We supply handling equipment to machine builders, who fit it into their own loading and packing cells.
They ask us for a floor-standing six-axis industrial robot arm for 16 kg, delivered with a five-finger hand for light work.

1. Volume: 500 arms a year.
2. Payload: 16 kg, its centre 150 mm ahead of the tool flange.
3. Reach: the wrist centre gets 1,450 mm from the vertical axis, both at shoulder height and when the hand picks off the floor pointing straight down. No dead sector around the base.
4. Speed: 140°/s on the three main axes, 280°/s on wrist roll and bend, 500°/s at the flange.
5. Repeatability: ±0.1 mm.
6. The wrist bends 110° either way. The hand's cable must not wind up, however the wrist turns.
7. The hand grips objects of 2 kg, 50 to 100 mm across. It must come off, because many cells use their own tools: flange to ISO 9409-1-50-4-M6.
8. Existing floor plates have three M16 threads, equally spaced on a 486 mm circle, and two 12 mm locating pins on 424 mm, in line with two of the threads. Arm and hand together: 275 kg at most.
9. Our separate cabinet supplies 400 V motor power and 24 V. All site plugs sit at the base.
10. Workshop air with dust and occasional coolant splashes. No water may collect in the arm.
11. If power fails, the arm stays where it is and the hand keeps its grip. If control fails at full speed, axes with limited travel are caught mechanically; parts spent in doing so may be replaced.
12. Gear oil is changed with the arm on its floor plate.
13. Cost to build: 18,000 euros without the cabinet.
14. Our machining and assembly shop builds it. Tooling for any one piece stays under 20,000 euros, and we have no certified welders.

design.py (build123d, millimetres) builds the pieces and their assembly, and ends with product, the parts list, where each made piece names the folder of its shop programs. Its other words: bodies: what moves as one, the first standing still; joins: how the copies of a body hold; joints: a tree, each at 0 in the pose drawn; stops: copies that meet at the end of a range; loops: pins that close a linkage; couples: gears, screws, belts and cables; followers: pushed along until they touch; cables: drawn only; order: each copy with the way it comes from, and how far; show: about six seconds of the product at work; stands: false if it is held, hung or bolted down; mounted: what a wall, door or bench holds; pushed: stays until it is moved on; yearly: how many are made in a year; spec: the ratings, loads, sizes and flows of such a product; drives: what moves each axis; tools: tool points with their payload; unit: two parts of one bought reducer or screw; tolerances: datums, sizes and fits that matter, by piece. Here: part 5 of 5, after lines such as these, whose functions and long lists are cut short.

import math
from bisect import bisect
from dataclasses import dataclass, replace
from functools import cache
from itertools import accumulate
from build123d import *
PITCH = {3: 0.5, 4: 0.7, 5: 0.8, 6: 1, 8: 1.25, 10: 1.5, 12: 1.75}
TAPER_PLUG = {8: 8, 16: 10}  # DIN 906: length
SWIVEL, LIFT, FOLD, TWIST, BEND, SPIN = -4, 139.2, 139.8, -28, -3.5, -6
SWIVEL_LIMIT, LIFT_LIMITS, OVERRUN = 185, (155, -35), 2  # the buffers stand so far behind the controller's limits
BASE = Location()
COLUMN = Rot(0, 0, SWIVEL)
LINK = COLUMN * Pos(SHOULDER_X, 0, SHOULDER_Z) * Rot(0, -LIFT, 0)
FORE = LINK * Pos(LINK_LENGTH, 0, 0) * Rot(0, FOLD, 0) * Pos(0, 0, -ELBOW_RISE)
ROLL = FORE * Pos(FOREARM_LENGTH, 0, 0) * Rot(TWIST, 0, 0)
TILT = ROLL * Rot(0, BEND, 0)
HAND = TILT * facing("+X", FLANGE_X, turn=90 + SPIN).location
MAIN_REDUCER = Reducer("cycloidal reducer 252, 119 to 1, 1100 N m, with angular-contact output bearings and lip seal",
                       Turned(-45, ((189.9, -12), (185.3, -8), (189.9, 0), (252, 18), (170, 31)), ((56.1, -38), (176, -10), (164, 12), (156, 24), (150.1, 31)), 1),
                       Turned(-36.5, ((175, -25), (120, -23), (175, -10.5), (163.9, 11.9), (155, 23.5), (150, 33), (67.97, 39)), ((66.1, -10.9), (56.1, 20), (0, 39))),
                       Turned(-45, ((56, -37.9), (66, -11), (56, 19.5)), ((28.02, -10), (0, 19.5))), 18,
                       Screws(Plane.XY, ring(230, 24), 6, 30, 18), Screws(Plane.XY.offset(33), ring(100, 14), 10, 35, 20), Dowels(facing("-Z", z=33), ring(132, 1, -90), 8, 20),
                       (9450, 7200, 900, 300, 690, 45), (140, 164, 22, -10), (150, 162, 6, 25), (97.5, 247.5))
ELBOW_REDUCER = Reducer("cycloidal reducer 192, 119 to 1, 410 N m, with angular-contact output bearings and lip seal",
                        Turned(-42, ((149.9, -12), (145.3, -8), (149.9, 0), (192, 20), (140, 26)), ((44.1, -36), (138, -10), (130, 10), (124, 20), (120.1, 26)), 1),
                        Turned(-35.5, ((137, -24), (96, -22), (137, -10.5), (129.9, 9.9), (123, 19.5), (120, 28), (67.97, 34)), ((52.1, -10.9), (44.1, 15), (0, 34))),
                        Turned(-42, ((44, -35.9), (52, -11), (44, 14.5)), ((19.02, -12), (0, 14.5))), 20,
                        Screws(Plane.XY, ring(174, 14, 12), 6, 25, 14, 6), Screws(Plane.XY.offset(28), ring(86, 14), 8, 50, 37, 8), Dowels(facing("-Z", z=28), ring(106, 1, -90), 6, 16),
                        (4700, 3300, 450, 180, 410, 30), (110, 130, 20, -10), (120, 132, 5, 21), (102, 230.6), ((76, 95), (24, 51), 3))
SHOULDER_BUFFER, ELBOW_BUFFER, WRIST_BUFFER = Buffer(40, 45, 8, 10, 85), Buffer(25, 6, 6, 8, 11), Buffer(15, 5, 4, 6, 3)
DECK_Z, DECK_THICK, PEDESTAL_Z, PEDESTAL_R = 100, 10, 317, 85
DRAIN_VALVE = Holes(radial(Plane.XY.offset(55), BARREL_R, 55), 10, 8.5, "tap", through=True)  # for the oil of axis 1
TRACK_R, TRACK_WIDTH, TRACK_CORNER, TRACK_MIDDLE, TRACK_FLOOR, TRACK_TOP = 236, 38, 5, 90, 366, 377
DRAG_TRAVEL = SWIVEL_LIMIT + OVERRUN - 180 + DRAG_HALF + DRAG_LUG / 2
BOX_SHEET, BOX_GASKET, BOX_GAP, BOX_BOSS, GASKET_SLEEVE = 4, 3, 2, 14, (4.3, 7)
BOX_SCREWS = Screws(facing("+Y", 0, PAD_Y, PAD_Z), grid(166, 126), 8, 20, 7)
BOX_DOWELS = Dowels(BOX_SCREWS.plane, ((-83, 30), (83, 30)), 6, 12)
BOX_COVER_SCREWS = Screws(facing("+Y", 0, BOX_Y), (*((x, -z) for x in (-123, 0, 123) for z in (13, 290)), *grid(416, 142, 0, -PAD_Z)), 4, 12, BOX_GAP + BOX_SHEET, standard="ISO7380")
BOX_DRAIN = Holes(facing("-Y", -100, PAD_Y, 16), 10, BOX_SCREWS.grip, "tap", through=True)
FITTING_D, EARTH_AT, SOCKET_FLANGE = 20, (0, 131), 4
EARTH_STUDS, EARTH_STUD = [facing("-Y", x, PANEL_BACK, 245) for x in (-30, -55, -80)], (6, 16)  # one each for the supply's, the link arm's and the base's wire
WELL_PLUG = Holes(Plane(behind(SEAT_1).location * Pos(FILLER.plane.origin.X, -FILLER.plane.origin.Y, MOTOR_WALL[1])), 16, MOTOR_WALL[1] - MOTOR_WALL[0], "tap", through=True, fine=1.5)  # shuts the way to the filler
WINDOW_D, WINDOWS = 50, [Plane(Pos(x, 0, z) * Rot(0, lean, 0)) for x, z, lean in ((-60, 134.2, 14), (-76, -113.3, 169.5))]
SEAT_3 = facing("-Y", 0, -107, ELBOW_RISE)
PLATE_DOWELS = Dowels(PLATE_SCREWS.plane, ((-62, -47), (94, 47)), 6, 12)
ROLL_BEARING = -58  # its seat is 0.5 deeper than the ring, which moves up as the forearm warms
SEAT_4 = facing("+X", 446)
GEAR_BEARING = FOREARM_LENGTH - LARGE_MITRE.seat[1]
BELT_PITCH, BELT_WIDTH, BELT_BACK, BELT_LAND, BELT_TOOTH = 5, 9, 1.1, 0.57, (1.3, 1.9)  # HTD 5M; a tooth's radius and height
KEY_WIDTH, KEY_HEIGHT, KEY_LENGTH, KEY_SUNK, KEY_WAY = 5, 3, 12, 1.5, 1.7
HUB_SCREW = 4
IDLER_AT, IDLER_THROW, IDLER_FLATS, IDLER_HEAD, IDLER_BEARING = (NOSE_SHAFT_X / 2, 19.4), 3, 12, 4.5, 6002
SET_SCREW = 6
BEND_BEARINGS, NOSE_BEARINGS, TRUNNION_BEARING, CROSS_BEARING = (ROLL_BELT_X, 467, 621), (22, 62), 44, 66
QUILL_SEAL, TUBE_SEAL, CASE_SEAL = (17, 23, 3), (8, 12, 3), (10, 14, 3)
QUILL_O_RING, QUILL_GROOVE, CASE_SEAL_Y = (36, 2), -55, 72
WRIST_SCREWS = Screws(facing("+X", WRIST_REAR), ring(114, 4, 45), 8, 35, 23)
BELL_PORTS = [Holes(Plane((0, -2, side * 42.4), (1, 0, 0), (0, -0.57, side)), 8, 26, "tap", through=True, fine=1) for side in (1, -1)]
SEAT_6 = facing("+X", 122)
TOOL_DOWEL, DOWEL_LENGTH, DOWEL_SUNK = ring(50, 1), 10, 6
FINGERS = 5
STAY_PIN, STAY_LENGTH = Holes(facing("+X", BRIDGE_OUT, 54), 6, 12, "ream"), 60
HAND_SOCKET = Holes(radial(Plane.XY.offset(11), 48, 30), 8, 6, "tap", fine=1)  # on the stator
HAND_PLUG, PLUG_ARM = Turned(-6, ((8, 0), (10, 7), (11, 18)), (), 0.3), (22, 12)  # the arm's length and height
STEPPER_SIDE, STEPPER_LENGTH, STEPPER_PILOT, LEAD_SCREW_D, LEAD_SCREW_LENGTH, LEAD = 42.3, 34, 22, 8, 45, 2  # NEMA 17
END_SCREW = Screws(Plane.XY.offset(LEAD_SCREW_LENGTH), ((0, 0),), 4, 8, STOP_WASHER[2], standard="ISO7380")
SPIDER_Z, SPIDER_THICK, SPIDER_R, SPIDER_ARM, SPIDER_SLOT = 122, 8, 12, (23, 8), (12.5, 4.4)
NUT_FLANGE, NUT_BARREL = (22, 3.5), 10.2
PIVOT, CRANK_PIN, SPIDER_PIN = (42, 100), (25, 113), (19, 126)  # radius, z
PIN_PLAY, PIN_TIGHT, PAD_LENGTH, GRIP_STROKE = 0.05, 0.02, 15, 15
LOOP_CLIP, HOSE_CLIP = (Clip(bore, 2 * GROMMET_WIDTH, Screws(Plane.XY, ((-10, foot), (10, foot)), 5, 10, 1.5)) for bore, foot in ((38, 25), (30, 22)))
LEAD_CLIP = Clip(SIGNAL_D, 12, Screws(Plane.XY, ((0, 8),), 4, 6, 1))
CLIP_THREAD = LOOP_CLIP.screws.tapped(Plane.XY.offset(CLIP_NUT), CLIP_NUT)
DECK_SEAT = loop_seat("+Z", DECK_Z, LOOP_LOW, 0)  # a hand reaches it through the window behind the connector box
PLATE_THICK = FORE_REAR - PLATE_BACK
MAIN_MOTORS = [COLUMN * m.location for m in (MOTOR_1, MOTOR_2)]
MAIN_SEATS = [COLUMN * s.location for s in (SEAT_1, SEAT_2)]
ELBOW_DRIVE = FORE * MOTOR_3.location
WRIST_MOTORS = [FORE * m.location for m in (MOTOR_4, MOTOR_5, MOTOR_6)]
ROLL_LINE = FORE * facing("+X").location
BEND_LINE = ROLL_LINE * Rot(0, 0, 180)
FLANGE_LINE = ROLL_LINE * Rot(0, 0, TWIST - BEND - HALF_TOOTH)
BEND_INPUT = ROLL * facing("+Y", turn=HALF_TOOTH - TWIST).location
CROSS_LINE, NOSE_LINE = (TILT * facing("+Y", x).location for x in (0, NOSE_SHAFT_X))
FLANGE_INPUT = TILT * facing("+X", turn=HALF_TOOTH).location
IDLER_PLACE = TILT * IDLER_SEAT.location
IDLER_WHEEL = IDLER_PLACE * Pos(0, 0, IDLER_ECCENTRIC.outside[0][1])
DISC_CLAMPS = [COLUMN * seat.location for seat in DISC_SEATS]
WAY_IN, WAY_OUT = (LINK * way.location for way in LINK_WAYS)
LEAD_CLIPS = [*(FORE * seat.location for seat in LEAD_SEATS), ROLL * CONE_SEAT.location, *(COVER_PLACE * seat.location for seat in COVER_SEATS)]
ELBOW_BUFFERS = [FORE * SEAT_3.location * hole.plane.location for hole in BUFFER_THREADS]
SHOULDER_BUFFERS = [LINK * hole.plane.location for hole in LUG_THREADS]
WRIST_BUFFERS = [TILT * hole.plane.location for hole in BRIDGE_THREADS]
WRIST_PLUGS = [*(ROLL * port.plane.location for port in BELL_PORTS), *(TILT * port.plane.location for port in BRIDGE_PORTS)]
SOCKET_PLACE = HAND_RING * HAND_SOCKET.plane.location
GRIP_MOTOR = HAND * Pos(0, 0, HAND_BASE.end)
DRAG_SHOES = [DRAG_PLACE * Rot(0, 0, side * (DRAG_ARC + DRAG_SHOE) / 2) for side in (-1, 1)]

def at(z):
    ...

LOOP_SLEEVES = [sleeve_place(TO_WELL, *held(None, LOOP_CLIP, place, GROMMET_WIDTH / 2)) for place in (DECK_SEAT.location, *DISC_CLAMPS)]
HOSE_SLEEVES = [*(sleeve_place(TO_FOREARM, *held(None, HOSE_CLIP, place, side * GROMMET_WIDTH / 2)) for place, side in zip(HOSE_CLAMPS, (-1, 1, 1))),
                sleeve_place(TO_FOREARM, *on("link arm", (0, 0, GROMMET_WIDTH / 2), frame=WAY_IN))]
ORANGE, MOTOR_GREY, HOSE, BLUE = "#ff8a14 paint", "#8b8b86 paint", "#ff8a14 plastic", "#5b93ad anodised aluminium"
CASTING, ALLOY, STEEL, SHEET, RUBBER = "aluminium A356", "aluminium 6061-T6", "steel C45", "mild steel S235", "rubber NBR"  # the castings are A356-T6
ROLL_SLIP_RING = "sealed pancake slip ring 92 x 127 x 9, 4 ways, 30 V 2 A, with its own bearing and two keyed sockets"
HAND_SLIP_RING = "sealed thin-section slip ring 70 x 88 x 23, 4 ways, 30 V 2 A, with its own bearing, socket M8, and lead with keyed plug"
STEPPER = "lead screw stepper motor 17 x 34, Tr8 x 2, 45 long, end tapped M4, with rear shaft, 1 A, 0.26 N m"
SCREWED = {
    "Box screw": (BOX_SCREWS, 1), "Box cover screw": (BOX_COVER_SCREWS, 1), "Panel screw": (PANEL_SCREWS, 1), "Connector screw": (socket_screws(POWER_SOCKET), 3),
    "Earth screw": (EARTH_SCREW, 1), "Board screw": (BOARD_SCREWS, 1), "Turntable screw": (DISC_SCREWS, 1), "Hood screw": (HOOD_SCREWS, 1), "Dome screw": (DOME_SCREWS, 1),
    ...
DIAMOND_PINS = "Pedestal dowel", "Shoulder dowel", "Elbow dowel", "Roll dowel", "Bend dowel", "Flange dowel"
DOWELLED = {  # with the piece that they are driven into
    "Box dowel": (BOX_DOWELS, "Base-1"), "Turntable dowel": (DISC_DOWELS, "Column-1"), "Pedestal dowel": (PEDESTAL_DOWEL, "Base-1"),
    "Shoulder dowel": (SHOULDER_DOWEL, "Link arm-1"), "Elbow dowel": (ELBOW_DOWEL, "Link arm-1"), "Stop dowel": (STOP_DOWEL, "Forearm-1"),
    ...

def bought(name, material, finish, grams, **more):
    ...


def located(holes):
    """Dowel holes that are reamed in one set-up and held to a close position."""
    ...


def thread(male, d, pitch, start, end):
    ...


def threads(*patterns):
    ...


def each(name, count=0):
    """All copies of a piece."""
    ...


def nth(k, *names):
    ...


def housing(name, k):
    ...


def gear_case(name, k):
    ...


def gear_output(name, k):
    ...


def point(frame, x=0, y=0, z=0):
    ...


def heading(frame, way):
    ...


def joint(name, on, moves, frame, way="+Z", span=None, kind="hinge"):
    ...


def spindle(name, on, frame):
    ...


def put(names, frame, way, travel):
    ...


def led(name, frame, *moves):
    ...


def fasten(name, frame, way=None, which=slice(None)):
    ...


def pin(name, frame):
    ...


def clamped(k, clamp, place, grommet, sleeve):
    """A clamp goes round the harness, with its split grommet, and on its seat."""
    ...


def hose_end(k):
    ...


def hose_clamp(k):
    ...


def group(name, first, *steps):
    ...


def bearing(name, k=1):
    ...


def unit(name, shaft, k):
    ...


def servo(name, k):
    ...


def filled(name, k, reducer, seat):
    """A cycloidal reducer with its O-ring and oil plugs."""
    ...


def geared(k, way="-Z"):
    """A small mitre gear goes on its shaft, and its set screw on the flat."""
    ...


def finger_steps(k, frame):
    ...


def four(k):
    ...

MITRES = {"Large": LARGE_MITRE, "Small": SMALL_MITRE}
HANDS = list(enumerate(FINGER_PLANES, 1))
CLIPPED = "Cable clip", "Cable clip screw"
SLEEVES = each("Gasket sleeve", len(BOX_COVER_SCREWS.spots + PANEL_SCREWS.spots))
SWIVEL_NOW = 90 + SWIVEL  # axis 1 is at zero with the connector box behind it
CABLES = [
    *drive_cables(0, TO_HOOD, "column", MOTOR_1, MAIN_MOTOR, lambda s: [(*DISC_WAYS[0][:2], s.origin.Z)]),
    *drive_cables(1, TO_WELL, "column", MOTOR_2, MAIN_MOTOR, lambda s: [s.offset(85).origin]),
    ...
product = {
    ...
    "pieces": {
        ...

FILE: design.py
        "Lead screw": bought(STEPPER, "stainless steel 304", "bright steel", 80, threads=thread(True, LEAD_SCREW_D, LEAD, 3, LEAD_SCREW_LENGTH) + threads(END_SCREW.tapped())),
        "Lead nut": bought(STEPPER, "brass", "brass", 11, threads=thread(False, LEAD_SCREW_D, LEAD, -SPIDER_THICK, NUT_FLANGE[1])),
        **{f"{size} mitre gear": bought(gear.name, "alloy steel", "blackened steel", gear.grams, threads=threads(gear.screw)) for size, gear in MITRES.items()},
        **{f"{size} gear screw": {"bought": f"ISO4026 M{gear.screw.d}x{gear.screw.d}"} for size, gear in MITRES.items()},
        **{f"{name} belt": bought(f"timing belt round-tooth 5 mm, 9 wide, endless, {length} long, {length // BELT_PITCH} teeth", "rubber", "black rubber", length // 30, flexible=True)
           for name, length in (("Roll", 280), ("Bend", 335), ("Flange", 265))},
        **{f"{name} bearing {side}": {"bought": f"BEARING {number}"} for side in ("inner", "outer")
           for name, number in (("Roll", 6805), ("Bend", 6803), ("Foot", 696), ("Gear", 698), ("Cross", 6800), ("Trunnion", 6805), ("Nose", 6000), ("Locating", 6200), ("Idler", IDLER_BEARING))},
        "Needle bearing": bought("drawn cup needle bearing HK0812 2RS, sealed, 8 x 12 x 12", "bearing steel", "bright steel", 3.3),
        "Coupling": bought("bellows coupling 32 x 37 with clamp hubs, bores 14 with keyway and 8, 4.5 N m", "aluminium", "aluminium", 55),
        "Trunnion seal": bought("rotary shaft seal 25 x 37 x 7, type A, nbr", "rubber", "black rubber", 8),
        **{f"{name} seal": bought("rotary shaft seal {} x {} x {}, nbr".format(*sizes), "rubber", "black rubber", grams)
           for name, sizes, grams in (("Quill", QUILL_SEAL, 1.3), ("Tube", TUBE_SEAL, 0.4), ("Case", CASE_SEAL, 0.5))},
        "Quill O-ring": {"bought": "ORING {}x{}".format(*QUILL_O_RING)},
        "Main O-ring": {"bought": "ORING 185x3"},
        "Elbow O-ring": {"bought": "ORING 145x3"},
        **{name: bought("screw plug M10, steel, hexagon socket 5, with sealing collar", SHEET, ORANGE, 7, threads=thread(True, 10, PITCH[10], 0, -8))
           for name in ("Main oil plug", "Elbow oil plug", "Filler plug", "Drain plug", "Housing plug", "Access plug", "Cover plug")},
        **{name: bought(f"taper screw plug DIN906 M{hole.d}x{hole.pitch}, steel, hexagon socket {hole.d // 2}", SHEET, ORANGE, grams, threads=thread(True, hole.d, hole.pitch, 0, -TAPER_PLUG[hole.d]))
           for name, hole, grams in (("Well plug", WELL_PLUG, 11), ("Wrist oil plug", BELL_PORTS[0], 2.6))},
        "Box drain": bought("breather and drain plug M10, with sintered filter", "brass", "brass", 9, threads=thread(True, 10, PITCH[10], 0, -BOX_DRAIN.depth)),
        "Window plug": bought(f"rubber grommet, blind, for a {WINDOW_D} mm hole, 5 mm panel, epdm", "rubber", HOSE, 12),
        "Drain nipple": bought("hose nipple M10 for a hose of 8", "brass", "brass", 12, threads=thread(True, 10, PITCH[10], 0, -8)),
        "Drain valve": bought("oil drain valve M10 with cap, and a tail for a hose of 8", "brass", "brass", 32, threads=thread(True, 10, PITCH[10], 0, -8)),
        "Key": bought(f"parallel key, low form, DIN6885-3 A {KEY_WIDTH} x {KEY_HEIGHT} x {KEY_LENGTH}, steel C45", STEEL, "bright steel", 1.3),
        "Circlip": bought("shaft circlip DIN 471 17 x 1, groove 16.2 x 1.1", "spring steel", "blackened spring steel", 0.8, flexible=True),
        **{name: bought(f"polyurethane stop buffer {b.d} x {b.height}, stud M{b.size}", "rubber", "black rubber", b.grams, threads=thread(True, b.size, PITCH[b.size], 0, -b.stud))
           for name, b in (("Shoulder buffer", SHOULDER_BUFFER), ("Buffer", ELBOW_BUFFER), ("Wrist buffer", WRIST_BUFFER))},  # polyurethane on a steel stud
        "Box grommet": bought("split grommet for fourteen cables, for a hole of 70, nbr", "rubber", "black rubber", 85),
        "Harness grommet": bought("split grommet for ten cables, 30 x 20, nbr", "rubber", "black rubber", 11),
        "Split grommet": bought("split grommet for fourteen cables, 38 x 20, nbr", "rubber", "black rubber", 17),
        "Grommet strip": bought("grommet strip for a wall of 8, 165 long, epdm", "rubber", "black rubber", 7),
        "Harness clamp": bought("ribbed clamp for corrugated hose, 38 x 40, with two weld nuts M5", "steel", "zinc steel", 70, threads=threads(CLIP_THREAD)),
        **{name: bought(f"ribbed clamp for corrugated hose, {clip.bore} x {clip.width}", "steel", "zinc steel", grams) for name, clip, grams in (("Deck clamp", LOOP_CLIP, 64), ("Hose clamp", HOSE_CLIP, 52))},
        "Hose flange": bought("split flange clamp for corrugated hose, 30 x 40, ribbed", "PA6", HOSE, 40),
        "Cable clip": bought(f"cable clamp {LEAD_CLIP.bore} x {LEAD_CLIP.width}, DIN 3016", "steel", "zinc steel", 2.5),
        "Roll slip ring stator": bought(ROLL_SLIP_RING, "aluminium", ORANGE, 85),
        "Roll slip ring rotor": bought(ROLL_SLIP_RING, "aluminium", ORANGE, 60),
        "Hand slip ring stator": bought(HAND_SLIP_RING, "aluminium", BLUE, 90, threads=threads(HAND_SOCKET)),
        "Hand slip ring rotor": bought(HAND_SLIP_RING, "aluminium", BLUE, 45),
        "Hand plug": bought("angled cable plug M8, 4 poles, 30 V 3 A", "PA6", "black plastic", 5, threads=thread(True, HAND_SOCKET.d, HAND_SOCKET.pitch, HAND_PLUG.start, 0)),
        "Sensor magnet": bought("diametrically magnetised disc 6 x 2.5, for an angle sensor", "NdFeB", "nickel", 0.5),
        "Stop washer": bought("large washer 4.3 x 12 x 1, ISO 7093", "steel", "zinc steel", 0.8),
        "Motor connector": bought("rectangular industrial connector with hood, 30 poles and earth, 690 V 25 A", "die-cast aluminium", "dark grey paint", 650),
        "Tool connector": bought("rectangular industrial connector with hood, 24 poles, 50 V 10 A", "die-cast aluminium", "dark grey paint", 520),
        "Data connector": bought("square industrial connector with hood, 8 poles, 50 V 5 A", "die-cast aluminium", "dark grey paint", 90),
        "Blanking plug": bought("blanking plug M20 x 1.5 for a supply line", "brass", "#cfe39a paint", 65, threads=thread(True, FITTING_D, 1.5, 0, -12)),
        "Plug nut": bought("lock nut M20 x 1.5", "brass", "brass", 6, threads=thread(False, FITTING_D, 1.5, 0, 4)),
        "Earth tag": bought("earth tag for M6", "brass", "black paint", 3),
        "Earth stud": {"bought": "STUD M{}x{}".format(*EARTH_STUD)},
        "Earth nut": {"bought": "ISO7040 M6"},
        "Gasket sleeve": bought("spacer sleeve {} x {} x {}, steel".format(*GASKET_SLEEVE, BOX_GAP), "steel", "zinc steel", 0.4),
        "Stay pin": {"bought": f"ISO2338 {STAY_PIN.d}x{STAY_LENGTH}"},
        "Wrist motor nut": {"bought": "ISO4032 M5"},
        "Board standoff": {"bought": "STANDOFF M3x10"},
        "Driver spacer": bought("spacer sleeve 3.2 x 6 x 5, nylon", "PA6", "white plastic", 0.1),
        "Tool dowel": {"bought": f"ISO2338 6x{DOWEL_LENGTH}"},
        "Finger pin": {"bought": "ISO2338 3x14"},
        "Pivot pin": {"bought": "ISO2338 3x14"},
        "Spider pin": {"bought": "ISO2338 3x8"},
        "Hub screw": {"bought": f"ISO4026 M{HUB_SCREW}x{HUB_SCREW}"},
        "Wrist pulley screw": {"bought": f"ISO4026 M4x{SET_SCREW}"},
        **{name: bought(f"diamond locating pin {d.d} x {d.length}, straight, hardened, shank m6, head g6", "bearing steel", "bright steel", round(d.d ** 2 * d.length / 200, 1))
           if name in DIAMOND_PINS else {"bought": f"ISO2338 {d.d}x{d.length}"} for name, (d, _) in DOWELLED.items()},
        **{name: {"bought": f"{s.standard} M{s.size}x{s.length}"} for name, (s, _) in SCREWED.items()},
    },
    "bodies": {
        "base": ["Base-1"],
        "drag stop": [*each("Drag stop", 2), "Swivel buffer-1"],
        "column": [*nth(1, "Column", "Turntable cover", "Cable hood", "Dome", "Shoulder ring"), *hose_end(1), *each("Harness clamp", 2), *each("Split grommet", 3)[1:],
                   *each("Turntable clamp screw"), *each("Turntable dowel"), *each("Filler plug", 2), "Well plug-1",
                   *gear_case("Main", 1), *gear_case("Main", 2), *each("Main O-ring", 2), *each("Main oil plug", 4),
                   *each("Housing plug", 2), *housing("Main", 1), *housing("Main", 2),
                   *sum(map(each, ("Turntable screw", "Hood screw", "Dome screw", "Swivel case screw", "Shoulder case screw", "Main motor screw")), [])],
        **{f"rotor {k}": nth(k, "Main motor rotor", "Main eccentric shaft") for k in (1, 2)},
        "link arm": ["Link arm-1", *gear_output("Main", 2), *gear_output("Elbow", 1), *hose_end(2), "Hose flange-1", "Harness grommet-4", *each("Hose flange screw"),
                     *nth(1, "Shoulder dowel", "Elbow dowel", "Drain plug", "Link earth screw"), "Earth tag-3", *each("Shoulder buffer", 4),
                     *each("Hub cap", 2), *each("Link plate", 2), "Grommet strip-1", *each("Shoulder screw"), *each("Elbow screw"), *each("Link plate screw")],
        "forearm": [*nth(1, "Forearm", "Elbow O-ring", "Stop bracket", "Motor plate", "Collar", "Roll bearing outer", "Roll belt", "Bend belt"), *gear_case("Elbow", 1), *gear_case("Wrist", 1),
                    *each("Elbow oil plug", 2), *each("Buffer", 2), *each("Window plug", 2), "Roll slip ring stator-1", "Access plug-1", "Stop dowel-1", *each("Motor plate dowel"), *each("Wrist motor nut", 8),
                    *hose_end(3), *(name for k in (1, 2, 3) for name in nth(k, *CLIPPED)),
                    *housing("Elbow", 1), *housing("Wrist", 1), *housing("Wrist", 2), *housing("Wrist", 3),
                    *sum(map(each, ("Elbow case screw", "Elbow motor screw", "Stop screw", "Motor plate screw", "Wrist motor screw", "Collar screw", "Roll case screw")), [])],
        "rotor 3": nth(1, "Elbow motor rotor", "Elbow shaft", "Elbow eccentric shaft"),
        "rotor 4": ["Wrist motor rotor-1", "Long motor pulley-1", "Motor pulley screw-1"],
        "rotor 5": ["Wrist motor rotor-2", "Motor pulley-1", "Motor pulley screw-2"],
        "roll tube": nth(1, "Roll tube", "Roll pulley", "Key", "Hub screw", "Roll bearing inner", "Bend bearing outer", "Wrist wave generator"),
        "bend tube": [*nth(1, "Bend tube", "Rear bend tube", "Bend pulley", "Circlip", "Large mitre gear", "Large gear screw", "Gear bearing outer", "Tube seal"),
                      *nth(2, "Key", "Hub screw"), *each("Bend bearing inner", 3), *each("Needle bearing", 3)],
        "rotor 6": ["Wrist motor rotor-3", *nth(1, "Flange shaft", "Coupling", "Small mitre gear", "Small gear screw", "Gear bearing inner")],
        "wrist": [*nth(1, "Wrist body", "Roll flange", "Quill", "Foot bearing outer", "Trunnion bearing outer", "Trunnion seal", "Roll dowel", "Wrist dowel"), *nth(4, *CLIPPED),
                  *nth(1, "Quill O-ring", "Quill seal", "Roll slip ring rotor"), *each("Wrist oil plug", 2),
                  *gear_output("Wrist", 1), *gear_case("Wrist", 2), *each("Bend bearing outer", 3)[1:], *each("Roll flange screw"), *each("Wrist screw"), *each("Bend case screw")],
        "bend input": nth(2, "Wrist wave generator", "Large mitre gear"),
        "fork": [*nth(1, "Tilt housing", "Trunnion", "Trunnion bearing inner", "Belt case", "Cross bearing outer", "Flange belt", "Cover gasket", "Belt cover"), *gear_case("Flange", 1),
                 *nth(1, "Nose bearing outer", "Locating bearing outer", "Idler eccentric", "Idler bearing inner", "Idler screw", "Bend dowel"), *nth(5, *CLIPPED), *nth(6, *CLIPPED),
                 *nth(1, "Cover plug", "Stay pin", "Hand slip ring stator", "Hand plug"), *each("Case seal", 2), *each("Wrist oil plug", 4)[2:], *each("Bridge dowel"),
                 *gear_output("Wrist", 2), *each("Wrist buffer", 2), *sum(map(each, ("Trunnion screw", "Bend screw", "Bridge screw", "Belt cover screw", "Nose screw")), [])],
        "cross shaft": [*nth(1, "Cross shaft", "Foot bearing inner", "Cross bearing inner", "Wrist pulley", "Pulley rim", "Wrist pulley screw"), *nth(2, "Small mitre gear", "Small gear screw")],
        "idler": ["Idler bearing outer-1"],
        "nose shaft": [*nth(1, "Nose shaft", "Nose bearing inner", "Locating bearing inner"), *nth(2, "Wrist pulley", "Pulley rim", "Wrist pulley screw"), *nth(3, "Small mitre gear", "Small gear screw")],
        "flange input": ["Flange wave generator-1", *nth(4, "Small mitre gear", "Small gear screw")],
        "hand": [*nth(1, "Tool flange", "Tool dowel", "Adapter", "Hand spacer", "Hand base", "Driver board", "Palm", "Grip motor"), *gear_output("Flange", 1), *each("Driver spacer", 3),
                 *nth(1, "Hand slip ring rotor", "Flange dowel", "Spacer dowel"), *each("Hand dowel"), *each("Palm dowel"),
                 *each("Pivot pin", FINGERS), *sum(map(each, ("Tool flange screw", "Adapter screw", "Hand screw", "Driver screw", "Palm screw", "Grip motor screw")), [])],
        "lead screw": nth(1, "Lead screw", "Sensor magnet", "Stop washer", "End screw"),
        "spider": ["Spider-1", "Lead nut-1", *each("Spider screw"), *each("Spider pin", FINGERS)],
        **{f"finger {k}": [*nth(k, "Finger core", "Finger pad"), *each("Finger cheek", 2 * k)[-2:], *each("Finger pin", 3 * k)[-3:]] for k, _ in HANDS},
        **{f"finger link {k}": [f"Finger link-{k}"] for k, _ in HANDS},
    },
    "joins": [
        # the gear bearing's inner ring, the lip seals, grommet strips, studs and standoffs grip by their maker's oversize, and are drawn as fitted
        *[[a, b, "press"] for a, b in (
            *((name, "Box cover-1") for name in each("Board standoff", 4)), *((name, "Link arm-1") for name in (*each("Hub cap", 2), "Grommet strip-1")),
            *((name, host) for dowel, (_, host) in DOWELLED.items() for name in each(dowel)), ("Box grommet-1", "Connector box-1"), ("Roll bearing outer-1", "Forearm-1"),
            ("Elbow shaft-1", "Elbow motor rotor-1"), *((name, "Connector plate-1") for name in each("Earth stud", 3)),
            ("Roll slip ring stator-1", "Collar-1"), ("Hand slip ring rotor-1", "Adapter-1"), ("Stay pin-1", "Tilt housing-1"),
            ("Quill seal-1", "Quill-1"), *((name, "Belt case-1") for name in (*each("Case seal", 2), *each("Bridge dowel"))), ("Gear bearing outer-1", "Large mitre gear-1"),
            ("Roll bearing inner-1", "Roll tube-1"), ("Bend bearing outer-1", "Roll pulley-1"), ("Bend bearing outer-2", "Roll flange-1"), ("Bend bearing outer-3", "Quill-1"),
            *((name, "Rear bend tube-1") for name in nth(1, "Bend tube", "Bend bearing inner", "Needle bearing")), ("Gear bearing inner-1", "Flange shaft-1"),
            *((name, "Bend tube-1") for name in (*each("Bend bearing inner", 3)[1:], *each("Needle bearing", 3)[1:], "Tube seal-1")), ("Quill-1", "Roll flange-1"),
            *((name, "Wrist body-1") for name in nth(1, "Foot bearing outer", "Trunnion bearing outer", "Trunnion seal")),
            ("Foot bearing inner-1", "Cross shaft-1"), ("Cross bearing outer-1", "Belt case-1"),
            *((f"{name} bearing {side}-1", seat) for name in ("Nose", "Locating") for side, seat in (("inner", "Nose shaft-1"), ("outer", "Tilt housing-1"))),
            ("Idler bearing inner-1", "Idler eccentric-1"),
            *(nth(k, "Pulley rim", "Wrist pulley") for k in (1, 2)),
            *((name, "Palm-1") for name in each("Pivot pin", FINGERS)), *((name, "Spider-1") for name in each("Spider pin", FINGERS)),
            *((pin, cheek) for k, _ in HANDS for pin in each("Finger pin", 3 * k)[-3:] for cheek in each("Finger cheek", 2 * k)[-2:]),
            *((pin, f"Finger core-{k}") for k, _ in HANDS for pin in each("Finger pin", 3 * k)[-3:-1]))],
        *[[*nth(k, "Finger pad", "Finger core"), "glue"] for k, _ in HANDS],
        *[[grommet, clamp, "clamp"] for grommet, clamp in zip(each("Split grommet", 3) + each("Harness grommet", 4), ["Deck clamp-1", *each("Harness clamp", 2), *each("Hose clamp", 3), "Hose flange-1"])],
        *[[shaft, "Coupling-1", "clamp"] for shaft in ("Wrist motor rotor-3", "Flange shaft-1")],
        *[[plug, "Forearm-1", "snap"] for plug in each("Window plug", 2)],
        ["Sensor magnet-1", "Lead screw-1", "glue"],
        *[[shoe, "Swivel buffer-1", "glue"] for shoe in each("Drag stop", 2)],
        ["Large mitre gear-2", "Wrist wave generator-2", "glue"],  # retaining compound; the flat carries the torque
    ],
    "joints": [
        # the ranges are the controller's; axes 1, 2, 3 and 5 have buffers behind them
        joint("swivel", "base", "column", COLUMN * at(PEDESTAL_Z + 20), "+Z", [-SWIVEL_LIMIT - SWIVEL_NOW, SWIVEL_LIMIT - SWIVEL_NOW]),
        joint("drag stop", "base", "drag stop", at(TRACK_FLOOR), "+Z", [-DRAG_TRAVEL, DRAG_TRAVEL]),
        joint("shoulder", "column", "link arm", MAIN_SEATS[1], "-Z", [LIFT - limit for limit in LIFT_LIMITS]),
        joint("elbow", "link arm", "forearm", FORE * SEAT_3.location, "-Z", [-130 - FOLD, 154 - FOLD]),
        joint("roll", "forearm", "wrist", FORE * SEAT_4.location * at(10), "+Z", [-350 - TWIST, 350 - TWIST]),
        joint("bend", "wrist", "fork", ROLL, "+Y", [-130 - BEND, 130 - BEND]),
        joint("flange", "fork", "hand", TILT * SEAT_6.location * at(10), "+Z", [-350 - SPIN, 350 - SPIN]),
        joint("grip", "hand", "spider", HAND * at(SPIDER_Z), "-Z", [0, GRIP_STROKE], "slide"),
        spindle("rotor 1", "column", MAIN_MOTORS[0]), spindle("rotor 2", "column", MAIN_MOTORS[1]), spindle("rotor 3", "forearm", ELBOW_DRIVE),
        spindle("rotor 4", "forearm", WRIST_MOTORS[0]), spindle("rotor 5", "forearm", WRIST_MOTORS[1]), spindle("roll tube", "forearm", ROLL_LINE * at(ROLL_BEARING)),
        # these two also run in the forearm, so rolling the wrist adds a turn to each for every turn
        spindle("bend tube", "wrist", BEND_LINE * at(BEND_BEARINGS[1])), spindle("rotor 6", "wrist", FLANGE_LINE * at(GEAR_BEARING)), spindle("bend input", "wrist", BEND_INPUT),
        spindle("cross shaft", "wrist", CROSS_LINE), spindle("nose shaft", "fork", NOSE_LINE), spindle("flange input", "fork", FLANGE_INPUT * at(SEAT_6.origin.X)),
        spindle("idler", "fork", IDLER_WHEEL), spindle("lead screw", "hand", GRIP_MOTOR),
        *[spindle(f"finger {k}", "hand", frame * Pos(*PIVOT)) for k, frame in HANDS],
        *[spindle(f"finger link {k}", "spider", frame * Pos(*SPIDER_PIN)) for k, frame in HANDS],
    ],
    "stops": [*({"joint": "drag stop", "at": end, "between": [shoe, "Base-1"]} for end, shoe in zip((-DRAG_TRAVEL, DRAG_TRAVEL), each("Drag stop", 2))),
              {"joint": "grip", "at": 0, "between": ["Lead nut-1", "Stop washer-1"]}],

    "followers": [{"joint": "drag stop", "between": [shoe, "Turntable cover-1"], "pushed": True} for shoe in each("Drag stop", 2)],
    "loops": [{"between": [f"finger link {k}", f"finger {k}"], "at": point(frame, *CRANK_PIN), "axis": heading(frame, "+Z")} for k, frame in HANDS],
    "couples": [
        {"follows": "rotor 1", "drive": "swivel", "ratio": -119, "between": ["Main eccentric shaft-1", "Main reducer output-1"], "unit": True},
        {"follows": "rotor 2", "drive": "shoulder", "ratio": 119, "between": ["Main eccentric shaft-2", "Main reducer output-2"], "unit": True},
        {"follows": "rotor 3", "drive": "elbow", "ratio": -119, "between": ["Elbow eccentric shaft-1", "Elbow reducer output-1"], "unit": True},
        {"follows": "roll tube", "drive": "roll", "ratio": -80, "between": ["Wrist wave generator-1", "Wrist reducer output-1"], "unit": True},
        {"follows": "rotor 4", "drive": "roll tube", "between": ["Long motor pulley-1", "Roll pulley-1"], "belt": "Roll belt-1"},
        {"follows": "bend input", "drive": "bend", "ratio": -80, "between": ["Wrist wave generator-2", "Wrist reducer output-2"], "unit": True},
        {"follows": "bend tube", "drive": "bend input", "ratio": 1, "between": ["Large mitre gear-1", "Large mitre gear-2"]},
        {"follows": "rotor 5", "drive": "bend tube", "between": ["Motor pulley-1", "Bend pulley-1"], "belt": "Bend belt-1"},
        {"follows": "flange input", "drive": "flange", "ratio": -50, "between": ["Flange wave generator-1", "Flange reducer output-1"], "unit": True},
        {"follows": "nose shaft", "drive": "flange input", "ratio": -1, "between": ["Small mitre gear-3", "Small mitre gear-4"]},
        {"follows": "cross shaft", "drive": "nose shaft", "between": ["Wrist pulley-1", "Wrist pulley-2"], "belt": "Flange belt-1"},  # bending the wrist adds its own angle
        {"follows": "idler", "drive": "nose shaft", "between": ["Idler bearing outer-1", "Wrist pulley-2"], "belt": "Flange belt-1", "crossed": True},
        {"follows": "rotor 6", "drive": "cross shaft", "ratio": -1, "between": ["Small mitre gear-1", "Small mitre gear-2"]},
        {"follows": "lead screw", "drive": "grip", "ratio": 360 / LEAD, "between": ["Lead screw-1", "Lead nut-1"], "unit": True},
    ],
    "drives": [
        {"joint": "swivel", "by": nth(1, "Main motor stator", "Main motor rotor"), "rated": 950, "peak": 1800, "speed": 156, "brake": True},
        {"joint": "shoulder", "by": nth(2, "Main motor stator", "Main motor rotor"), "rated": 950, "peak": 1800, "speed": 156, "brake": True},
        {"joint": "elbow", "by": nth(1, "Elbow motor stator", "Elbow motor rotor"), "rated": 410, "peak": 800, "speed": 156, "brake": True},
        {"joint": "roll", "by": nth(1, "Wrist motor stator", "Wrist motor rotor"), "rated": 63, "peak": 137, "speed": 330, "brake": True},
        {"joint": "bend", "by": nth(2, "Wrist motor stator", "Wrist motor rotor"), "rated": 63, "peak": 137, "speed": 330, "brake": True, "with": "roll"},
        {"joint": "flange", "by": nth(3, "Wrist motor stator", "Wrist motor rotor"), "rated": 25, "peak": 56, "speed": 615, "brake": True, "with": "bend"},  # and with roll
        {"joint": "grip", "by": ["Grip motor-1", "Lead screw-1"], "rated": 220, "peak": 280, "speed": 10, "brake": False},  # 15 N at each pad; the screw locks itself
    ],
    # 16 kg is the arm's rating, at its load centre 150 before the flange. The hand is a light tool: its pads hold 60 N by friction, and it is rated for 2 kg.
    "tools": [{"on": "Tool flange-1", "at": point(HAND, z=150), "payload_kg": 16}],
    "cables": CABLES,
    # A finger's cheeks and core are reamed as one stack, the turntable cover on its column, and the belt case on its tilt housing; each set is marked and stays together.
    "tolerances": {
        "Base": located(BOX_DOWELS.tight()), "Connector box": located(BOX_DOWELS.free(through=BOX_SCREWS.grip)),
        "Forearm": located(PLATE_DOWELS.tight()), "Motor plate": located(PLATE_DOWELS.free(through=PLATE_THICK)),
        "together": [["Finger cheek", "Finger core"], ["Turntable cover", "Column"], ["Belt case", "Tilt housing"]],
    },
    # Screws get thread locker, which also seals them; bare joint faces get sealant; the drag stop gets grease, and the wrist's two gear chambers oil.
    "order": [
        {"put": ["Base-1"]}, pin("Pedestal dowel", BASE), put("Drain valve-1", DRAIN_VALVE.plane.location, "+Z", 30),
        group("drag stop", "Swivel buffer-1", *(put(shoe, place, way, 10) for shoe, place, way in zip(each("Drag stop", 2), DRAG_SHOES, ("-Y", "+Y")))), put("@drag stop", BASE, "+Z", 40),
        # the base stands on an open stand; the harness is laid in it and clamped to the deck, and to the turntable while the column hangs over the base
        *clamped(1, "Deck clamp", DECK_SEAT.location, "Split grommet-1", LOOP_SLEEVES[0]), fasten("Deck clamp screw", DECK_SEAT.location),
        group("column", "Column-1", pin("Turntable dowel", COLUMN), put("Turntable cover-1", COLUMN, "-Z", 70), fasten("Turntable screw", COLUMN),
              *filled("Main", 1, MAIN_REDUCER, MAIN_SEATS[0]), fasten("Swivel case screw", COLUMN), put("Drain nipple-1", BASE, "-Z", 12),
              *(step for k, place in enumerate(DISC_CLAMPS, 1) for step in clamped(k, "Harness clamp", place, f"Split grommet-{k + 1}", LOOP_SLEEVES[k])),
              fasten("Turntable clamp screw", COLUMN, "+Z")),
        put("@column", BASE, "+Z", 100), fasten("Pedestal screw", BASE), put("Well plug-1", BASE, "+Z", 12), *hose_clamp(1),
        put(servo("Main", 1), BASE, "+Z", 400), fasten("Main motor screw", BASE, "+Z", four(1)),
        *filled("Main", 2, MAIN_REDUCER, MAIN_SEATS[1]), put("Shoulder ring-1", COLUMN, "-Y", 40), fasten("Shoulder case screw", COLUMN),
        put(servo("Main", 2), COLUMN, "+Y", 260), fasten("Main motor screw", COLUMN, "+Y", four(2)), put(each("Housing plug", 2), COLUMN, "+Y", 15),
        put("Drain plug-1", LINK, "-Y", 12),
        group("link arm", "Link arm-1", pin("Shoulder dowel", LINK), pin("Elbow dowel", LINK), *(put(name, place, "+Z", 12) for name, place in zip(each("Shoulder buffer", 4), SHOULDER_BUFFERS))),
        put("@link arm", LINK, "-Y", 100), fasten("Shoulder screw", LINK), put(each("Link plate", 2), LINK, "-Y", 10), fasten("Link plate screw", LINK),
        # the harness is drawn through the link arm, one plug after the other
        put("Grommet strip-1", LINK, "+Y", 12), put("Earth tag-3", LINK, "+Y", 10), fasten("Link earth screw", LINK), *hose_clamp(2),
        *clamped(1, "Hose flange", WAY_IN, "Harness grommet-4", HOSE_SLEEVES[3]), fasten("Hose flange screw", LINK),
        group("forearm", "Forearm-1", *filled("Elbow", 1, ELBOW_REDUCER, FORE * SEAT_3.location), fasten("Elbow case screw", FORE),
              group("elbow drive", servo("Elbow", 1), put("Elbow shaft-1", ELBOW_DRIVE, "+Z", 45)),
              put("@elbow drive", FORE, "+Y", 210), fasten("Elbow motor screw", FORE, "+Y"),
              group("stop", "Stop bracket-1", *(put(f"Buffer-{k}", place, "+Z", 10) for k, place in enumerate(ELBOW_BUFFERS, 1))),
              pin("Stop dowel", FORE), put("@stop", FORE, "-Y", 40), fasten("Stop screw", FORE), *hose_clamp(3),
              put(bearing("Roll"), FORE, "-X", 80), put("Roll tube-1", FORE, "+X", 490), led("Key-1", FORE, (0, 0, 3), (-25, 0, 0)),
              put("Collar-1", FORE, "+X", 80), fasten("Collar screw", FORE), put(unit("Wrist", "wave generator", 1), FORE, "+X", 50), fasten("Roll case screw", FORE),
              put(nth(1, "Roll slip ring stator", "Roll slip ring rotor"), FORE, "+X", 25),
              put("Roll pulley-1", FORE, "-X", 70), put("Hub screw-1", FORE, "-Z", 8), put(bearing("Bend", 1), FORE, "-X", 60), pin("Motor plate dowel", FORE)),
        put("@forearm", FORE, "+Y", 60), fasten("Elbow screw", LINK), put(each("Hub cap", 2), LINK, "-Y", 20),
        group("shafts", "Roll flange-1", pin("Roll dowel", ROLL), put(bearing("Bend", 2), ROLL, "+X", 30), put("Quill-1", ROLL, "+X", 30), pin("Wrist dowel", ROLL),
              group("bend tube", "Bend tube-1", put("Needle bearing-2", FORE, "-X", 35), put("Rear bend tube-1", FORE, "-X", 25), put("Needle bearing-1", FORE, "-X", 35),
                    put("Needle bearing-3", FORE, "+X", 35), put("Tube seal-1", FORE, "+X", 6)),
              put("@bend tube", FORE, "-X", 190), put(nth(1, "Quill O-ring", "Quill seal"), FORE, "+X", 30), put(bearing("Bend", 3), FORE, "+X", 25),
              put("Large mitre gear-1", FORE, "+X", 20), put("Large gear screw-1", BEND_LINE, "-X", 8),
              group("flange shaft", "Flange shaft-1", put(bearing("Gear"), FORE, "+X", 22), *geared(1)), put("@flange shaft", FORE, "+X", 790)),
        put("@shafts", FORE, "+X", 600), fasten("Roll flange screw", ROLL),
        put("Roll belt-1", FORE, "-X", 60), put("Key-2", FORE, "+Z", 5), put("Bend pulley-1", FORE, "-X", 50), put("Hub screw-2", FORE, "-Z", 10),
        put("Circlip-1", FORE, "-X", 35), put("Bend belt-1", FORE, "-X", 45), put("Coupling-1", FORE, "-X", 30),
        # The plate goes on with motors 4 and 5 at the inner ends of their slots and the belts' loops drawn forward. Through its window each belt is then
        # slipped over its pulley's nose, and stretched. Motor 6 follows by itself, and the coupling is clamped on it through the access hole.
        group("wrist drives", "Motor plate-1",
              *(step for k, pulley in enumerate(nth(1, "Long motor pulley", "Motor pulley"), 1) for step in (
                  group(f"wrist drive {k}", servo("Wrist", k), put(pulley, FORE, "+X", 30), put(f"Motor pulley screw-{k}", FORE, "+X", 50)), put(f"@wrist drive {k}", FORE, "-X", 80))),
              put(each("Wrist motor nut", 8), FORE, "+X", 20), fasten("Wrist motor screw", FORE, "-X", slice(8))),
        put("@wrist drives", FORE, "-X", 70), fasten("Motor plate screw", FORE), put(servo("Wrist", 3), FORE, "-X", 40), fasten("Wrist motor screw", FORE, "-X", four(3)),
        put("Access plug-1", FORE, "+Y", 12), *(put(name, FORE * window.location, "+Z", 12) for name, window in zip(each("Window plug", 2), WINDOWS)),
        group("wrist", "Wrist body-1", put(bearing("Trunnion"), ROLL, "-Y", 20), put("Trunnion seal-1", ROLL, "-Y", 12),
              group("cross shaft", "Cross shaft-1", *geared(2, "+Z"), put(bearing("Foot"), ROLL, "-Y", 10)), put("@cross shaft", ROLL, "+Y", 90),
              group("bend gear", unit("Wrist", "wave generator", 2), put("Large mitre gear-2", ROLL, "-Y", 20)), put("@bend gear", ROLL, "+Y", 100), fasten("Bend case screw", ROLL),
              group("tilt housing", "Tilt housing-1", *(put(name, place, "+Z", 8) for name, place in zip(each("Wrist buffer", 2), WRIST_BUFFERS))),
              put("@tilt housing", TILT, "+X", 130), put("Trunnion-1", TILT, "-Y", 60), fasten("Trunnion screw", TILT),
              group("nose shaft", "Nose shaft-1", put(bearing("Nose"), TILT, "-Y", 25), put(bearing("Locating"), TILT, "+Y", 40), *geared(3)),
              put("@nose shaft", TILT, "+Y", 70),
              group("belt case", "Belt case-1", pin("Bend dowel", TILT), put(each("Case seal", 2), TILT, "-Y", 12), put(bearing("Cross"), TILT, "-Y", 10)), put("@belt case", TILT, "+Y", 40), fasten("Bend screw", TILT), fasten("Bridge screw", TILT),
              pin("Bridge dowel", TILT),
              group("belt drive", "Flange belt-1", put(each("Wrist pulley", 2), TILT, "-Y", 20), put(each("Pulley rim", 2), TILT, "+Y", 12)),
              put("@belt drive", TILT, "+Y", 25), put(each("Wrist pulley screw", 2), TILT, "+X", 10),
              group("idler", "Idler eccentric-1", put(bearing("Idler"), TILT, "+Y", 20)), put("@idler", TILT, "+Y", 25), fasten("Idler screw", IDLER_PLACE),
              put("Cover gasket-1", TILT, "+Y", 15), put("Belt cover-1", TILT, "+Y", 15), fasten("Belt cover screw", TILT), put("Cover plug-1", TILT, "+Y", 12),
              group("flange gear", unit("Flange", "wave generator", 1), *geared(4)), put("@flange gear", TILT, "+X", 40), fasten("Nose screw", TILT),
              group("tool flange", "Tool flange-1", pin("Flange dowel", HAND)), put("@tool flange", HAND, "+Z", 10), fasten("Tool flange screw", HAND), put("Tool dowel-1", HAND, "+Z", 10)),
        put("@wrist", ROLL, "+X", 190), *[led(name, ROLL * WRIST_SCREWS.plane.location, (0, 0, 60), (*spot, 0)) for name, spot in zip(each("Wrist screw"), WRIST_SCREWS.spots)],
        *[put(name, place, "+Z", 10) for name, place in zip(each("Wrist oil plug", 4), WRIST_PLUGS)],
        *[put(name, place, "+Z", 10) for k, place in enumerate(LEAD_CLIPS, 1) for name in nth(k, *CLIPPED)],
        put("Cable hood-1", COLUMN, "-X", 220), fasten("Hood screw", COLUMN), led("Dome-1", COLUMN, (0, 0, 8), (0, -120, 0)), fasten("Dome screw", COLUMN),
        group("box", "Connector box-1", put("Box drain-1", BASE, "-Y", 10)),
        pin("Box dowel", BASE), put("@box", BASE, "+Y", 60), fasten("Box screw", BASE), put("Earth tag-2", BASE, "+Y", 10), fasten("Base earth screw", BASE),
        put("Box grommet-1", BASE, "+Y", 25), put("Zero pointer-1", BASE, "+Z", 12),
        group("box cover", "Box cover-1", put(each("Board standoff", 4), BASE, "+Y", 15), put("Resolver board-1", BASE, "-Y", 10), fasten("Board screw", BASE),
              group("connector plate", "Connector plate-1", put(each("Earth stud", 3), BASE, "+Y", 20)),
              put("Panel gasket-1", BASE, "+Y", 10), put(SLEEVES[len(BOX_COVER_SCREWS.spots):], BASE, "+Y", 5), put("@connector plate", BASE, "+Y", 20), fasten("Panel screw", BASE),
              put(nth(1, "Motor connector", "Tool connector", "Data connector", "Earth tag") + each("Blanking plug", 3), BASE, "+Y", 20),
              put(each("Plug nut", 3), BASE, "-Y", 15), fasten("Connector screw", BASE), fasten("Earth screw", BASE),
              put(each("Earth tag", 6)[3:], BASE, "-Y", 15), put(each("Earth nut", 3), BASE, "-Y", 15)),
        put("Box gasket-1", BASE, "+Y", 10), put(SLEEVES[:len(BOX_COVER_SCREWS.spots)], BASE, "+Y", 5), put("@box cover", BASE, "+Y", 30), fasten("Box cover screw", BASE),
        group("adapter", "Adapter-1", pin("Spacer dowel", HAND), put(nth(1, "Hand slip ring stator", "Hand slip ring rotor"), HAND, "-Z", 25)),
        put("Stay pin-1", TILT, "+X", 15), put("@adapter", HAND, "+Z", 12), fasten("Adapter screw", HAND), put("Hand plug-1", SOCKET_PLACE, "+Z", 10),
        group("hand spacer", "Hand spacer-1", pin("Hand dowel", HAND)), put("@hand spacer", HAND, "+Z", 10),
        group("hand", "Hand base-1", put(each("Driver spacer", 3), HAND, "-Z", 8), put("Driver board-1", HAND, "-Z", 8), fasten("Driver screw", HAND),
              group("palm", nth(1, "Grip motor", "Lead screw"), put("Sensor magnet-1", HAND, "-Z", 5), put("Palm-1", HAND, "+Z", 50), fasten("Grip motor screw", HAND)),
              pin("Palm dowel", HAND), put("@palm", HAND, "+Z", 45), fasten("Palm screw", HAND),
              group("spider", "Spider-1", put("Lead nut-1", HAND, "-Z", 12), fasten("Spider screw", HAND)), put("@spider", HAND, "+Z", 20),
              put("Stop washer-1", HAND, "+Z", 5), fasten("End screw", GRIP_MOTOR),
              *[step for k, frame in HANDS for step in finger_steps(k, frame)]),
        put("@hand", HAND, "+Z", 20), fasten("Hand screw", HAND),
    ],
    "show": [
        {"move": {"swivel": -35, "shoulder": 80, "elbow": -50, "roll": 28, "bend": 62}, "seconds": 1.4},
        {"move": {"grip": 12}, "seconds": 0.6},
        {"move": {"shoulder": 45, "elbow": -60, "bend": 100, "flange": 180}, "seconds": 0.9},
        {"move": {"swivel": 55, "shoulder": 80, "elbow": -70, "roll": 118, "bend": 45}, "seconds": 1.2},
        {"move": {"grip": 0}, "seconds": 0.6},
        {"move": {"swivel": 0, "shoulder": 0, "elbow": 0, "roll": 0, "bend": 0, "flange": 0}, "seconds": 1.4},
    ],
    "stands": False,
    "mounted": ["Base-1"],
    "spec": {"grams": 235000 + 1300, "volts": 400, "mates": [["Tool flange-1", "PCD 50"]]},  # the hand's 1300 g is an estimate
}
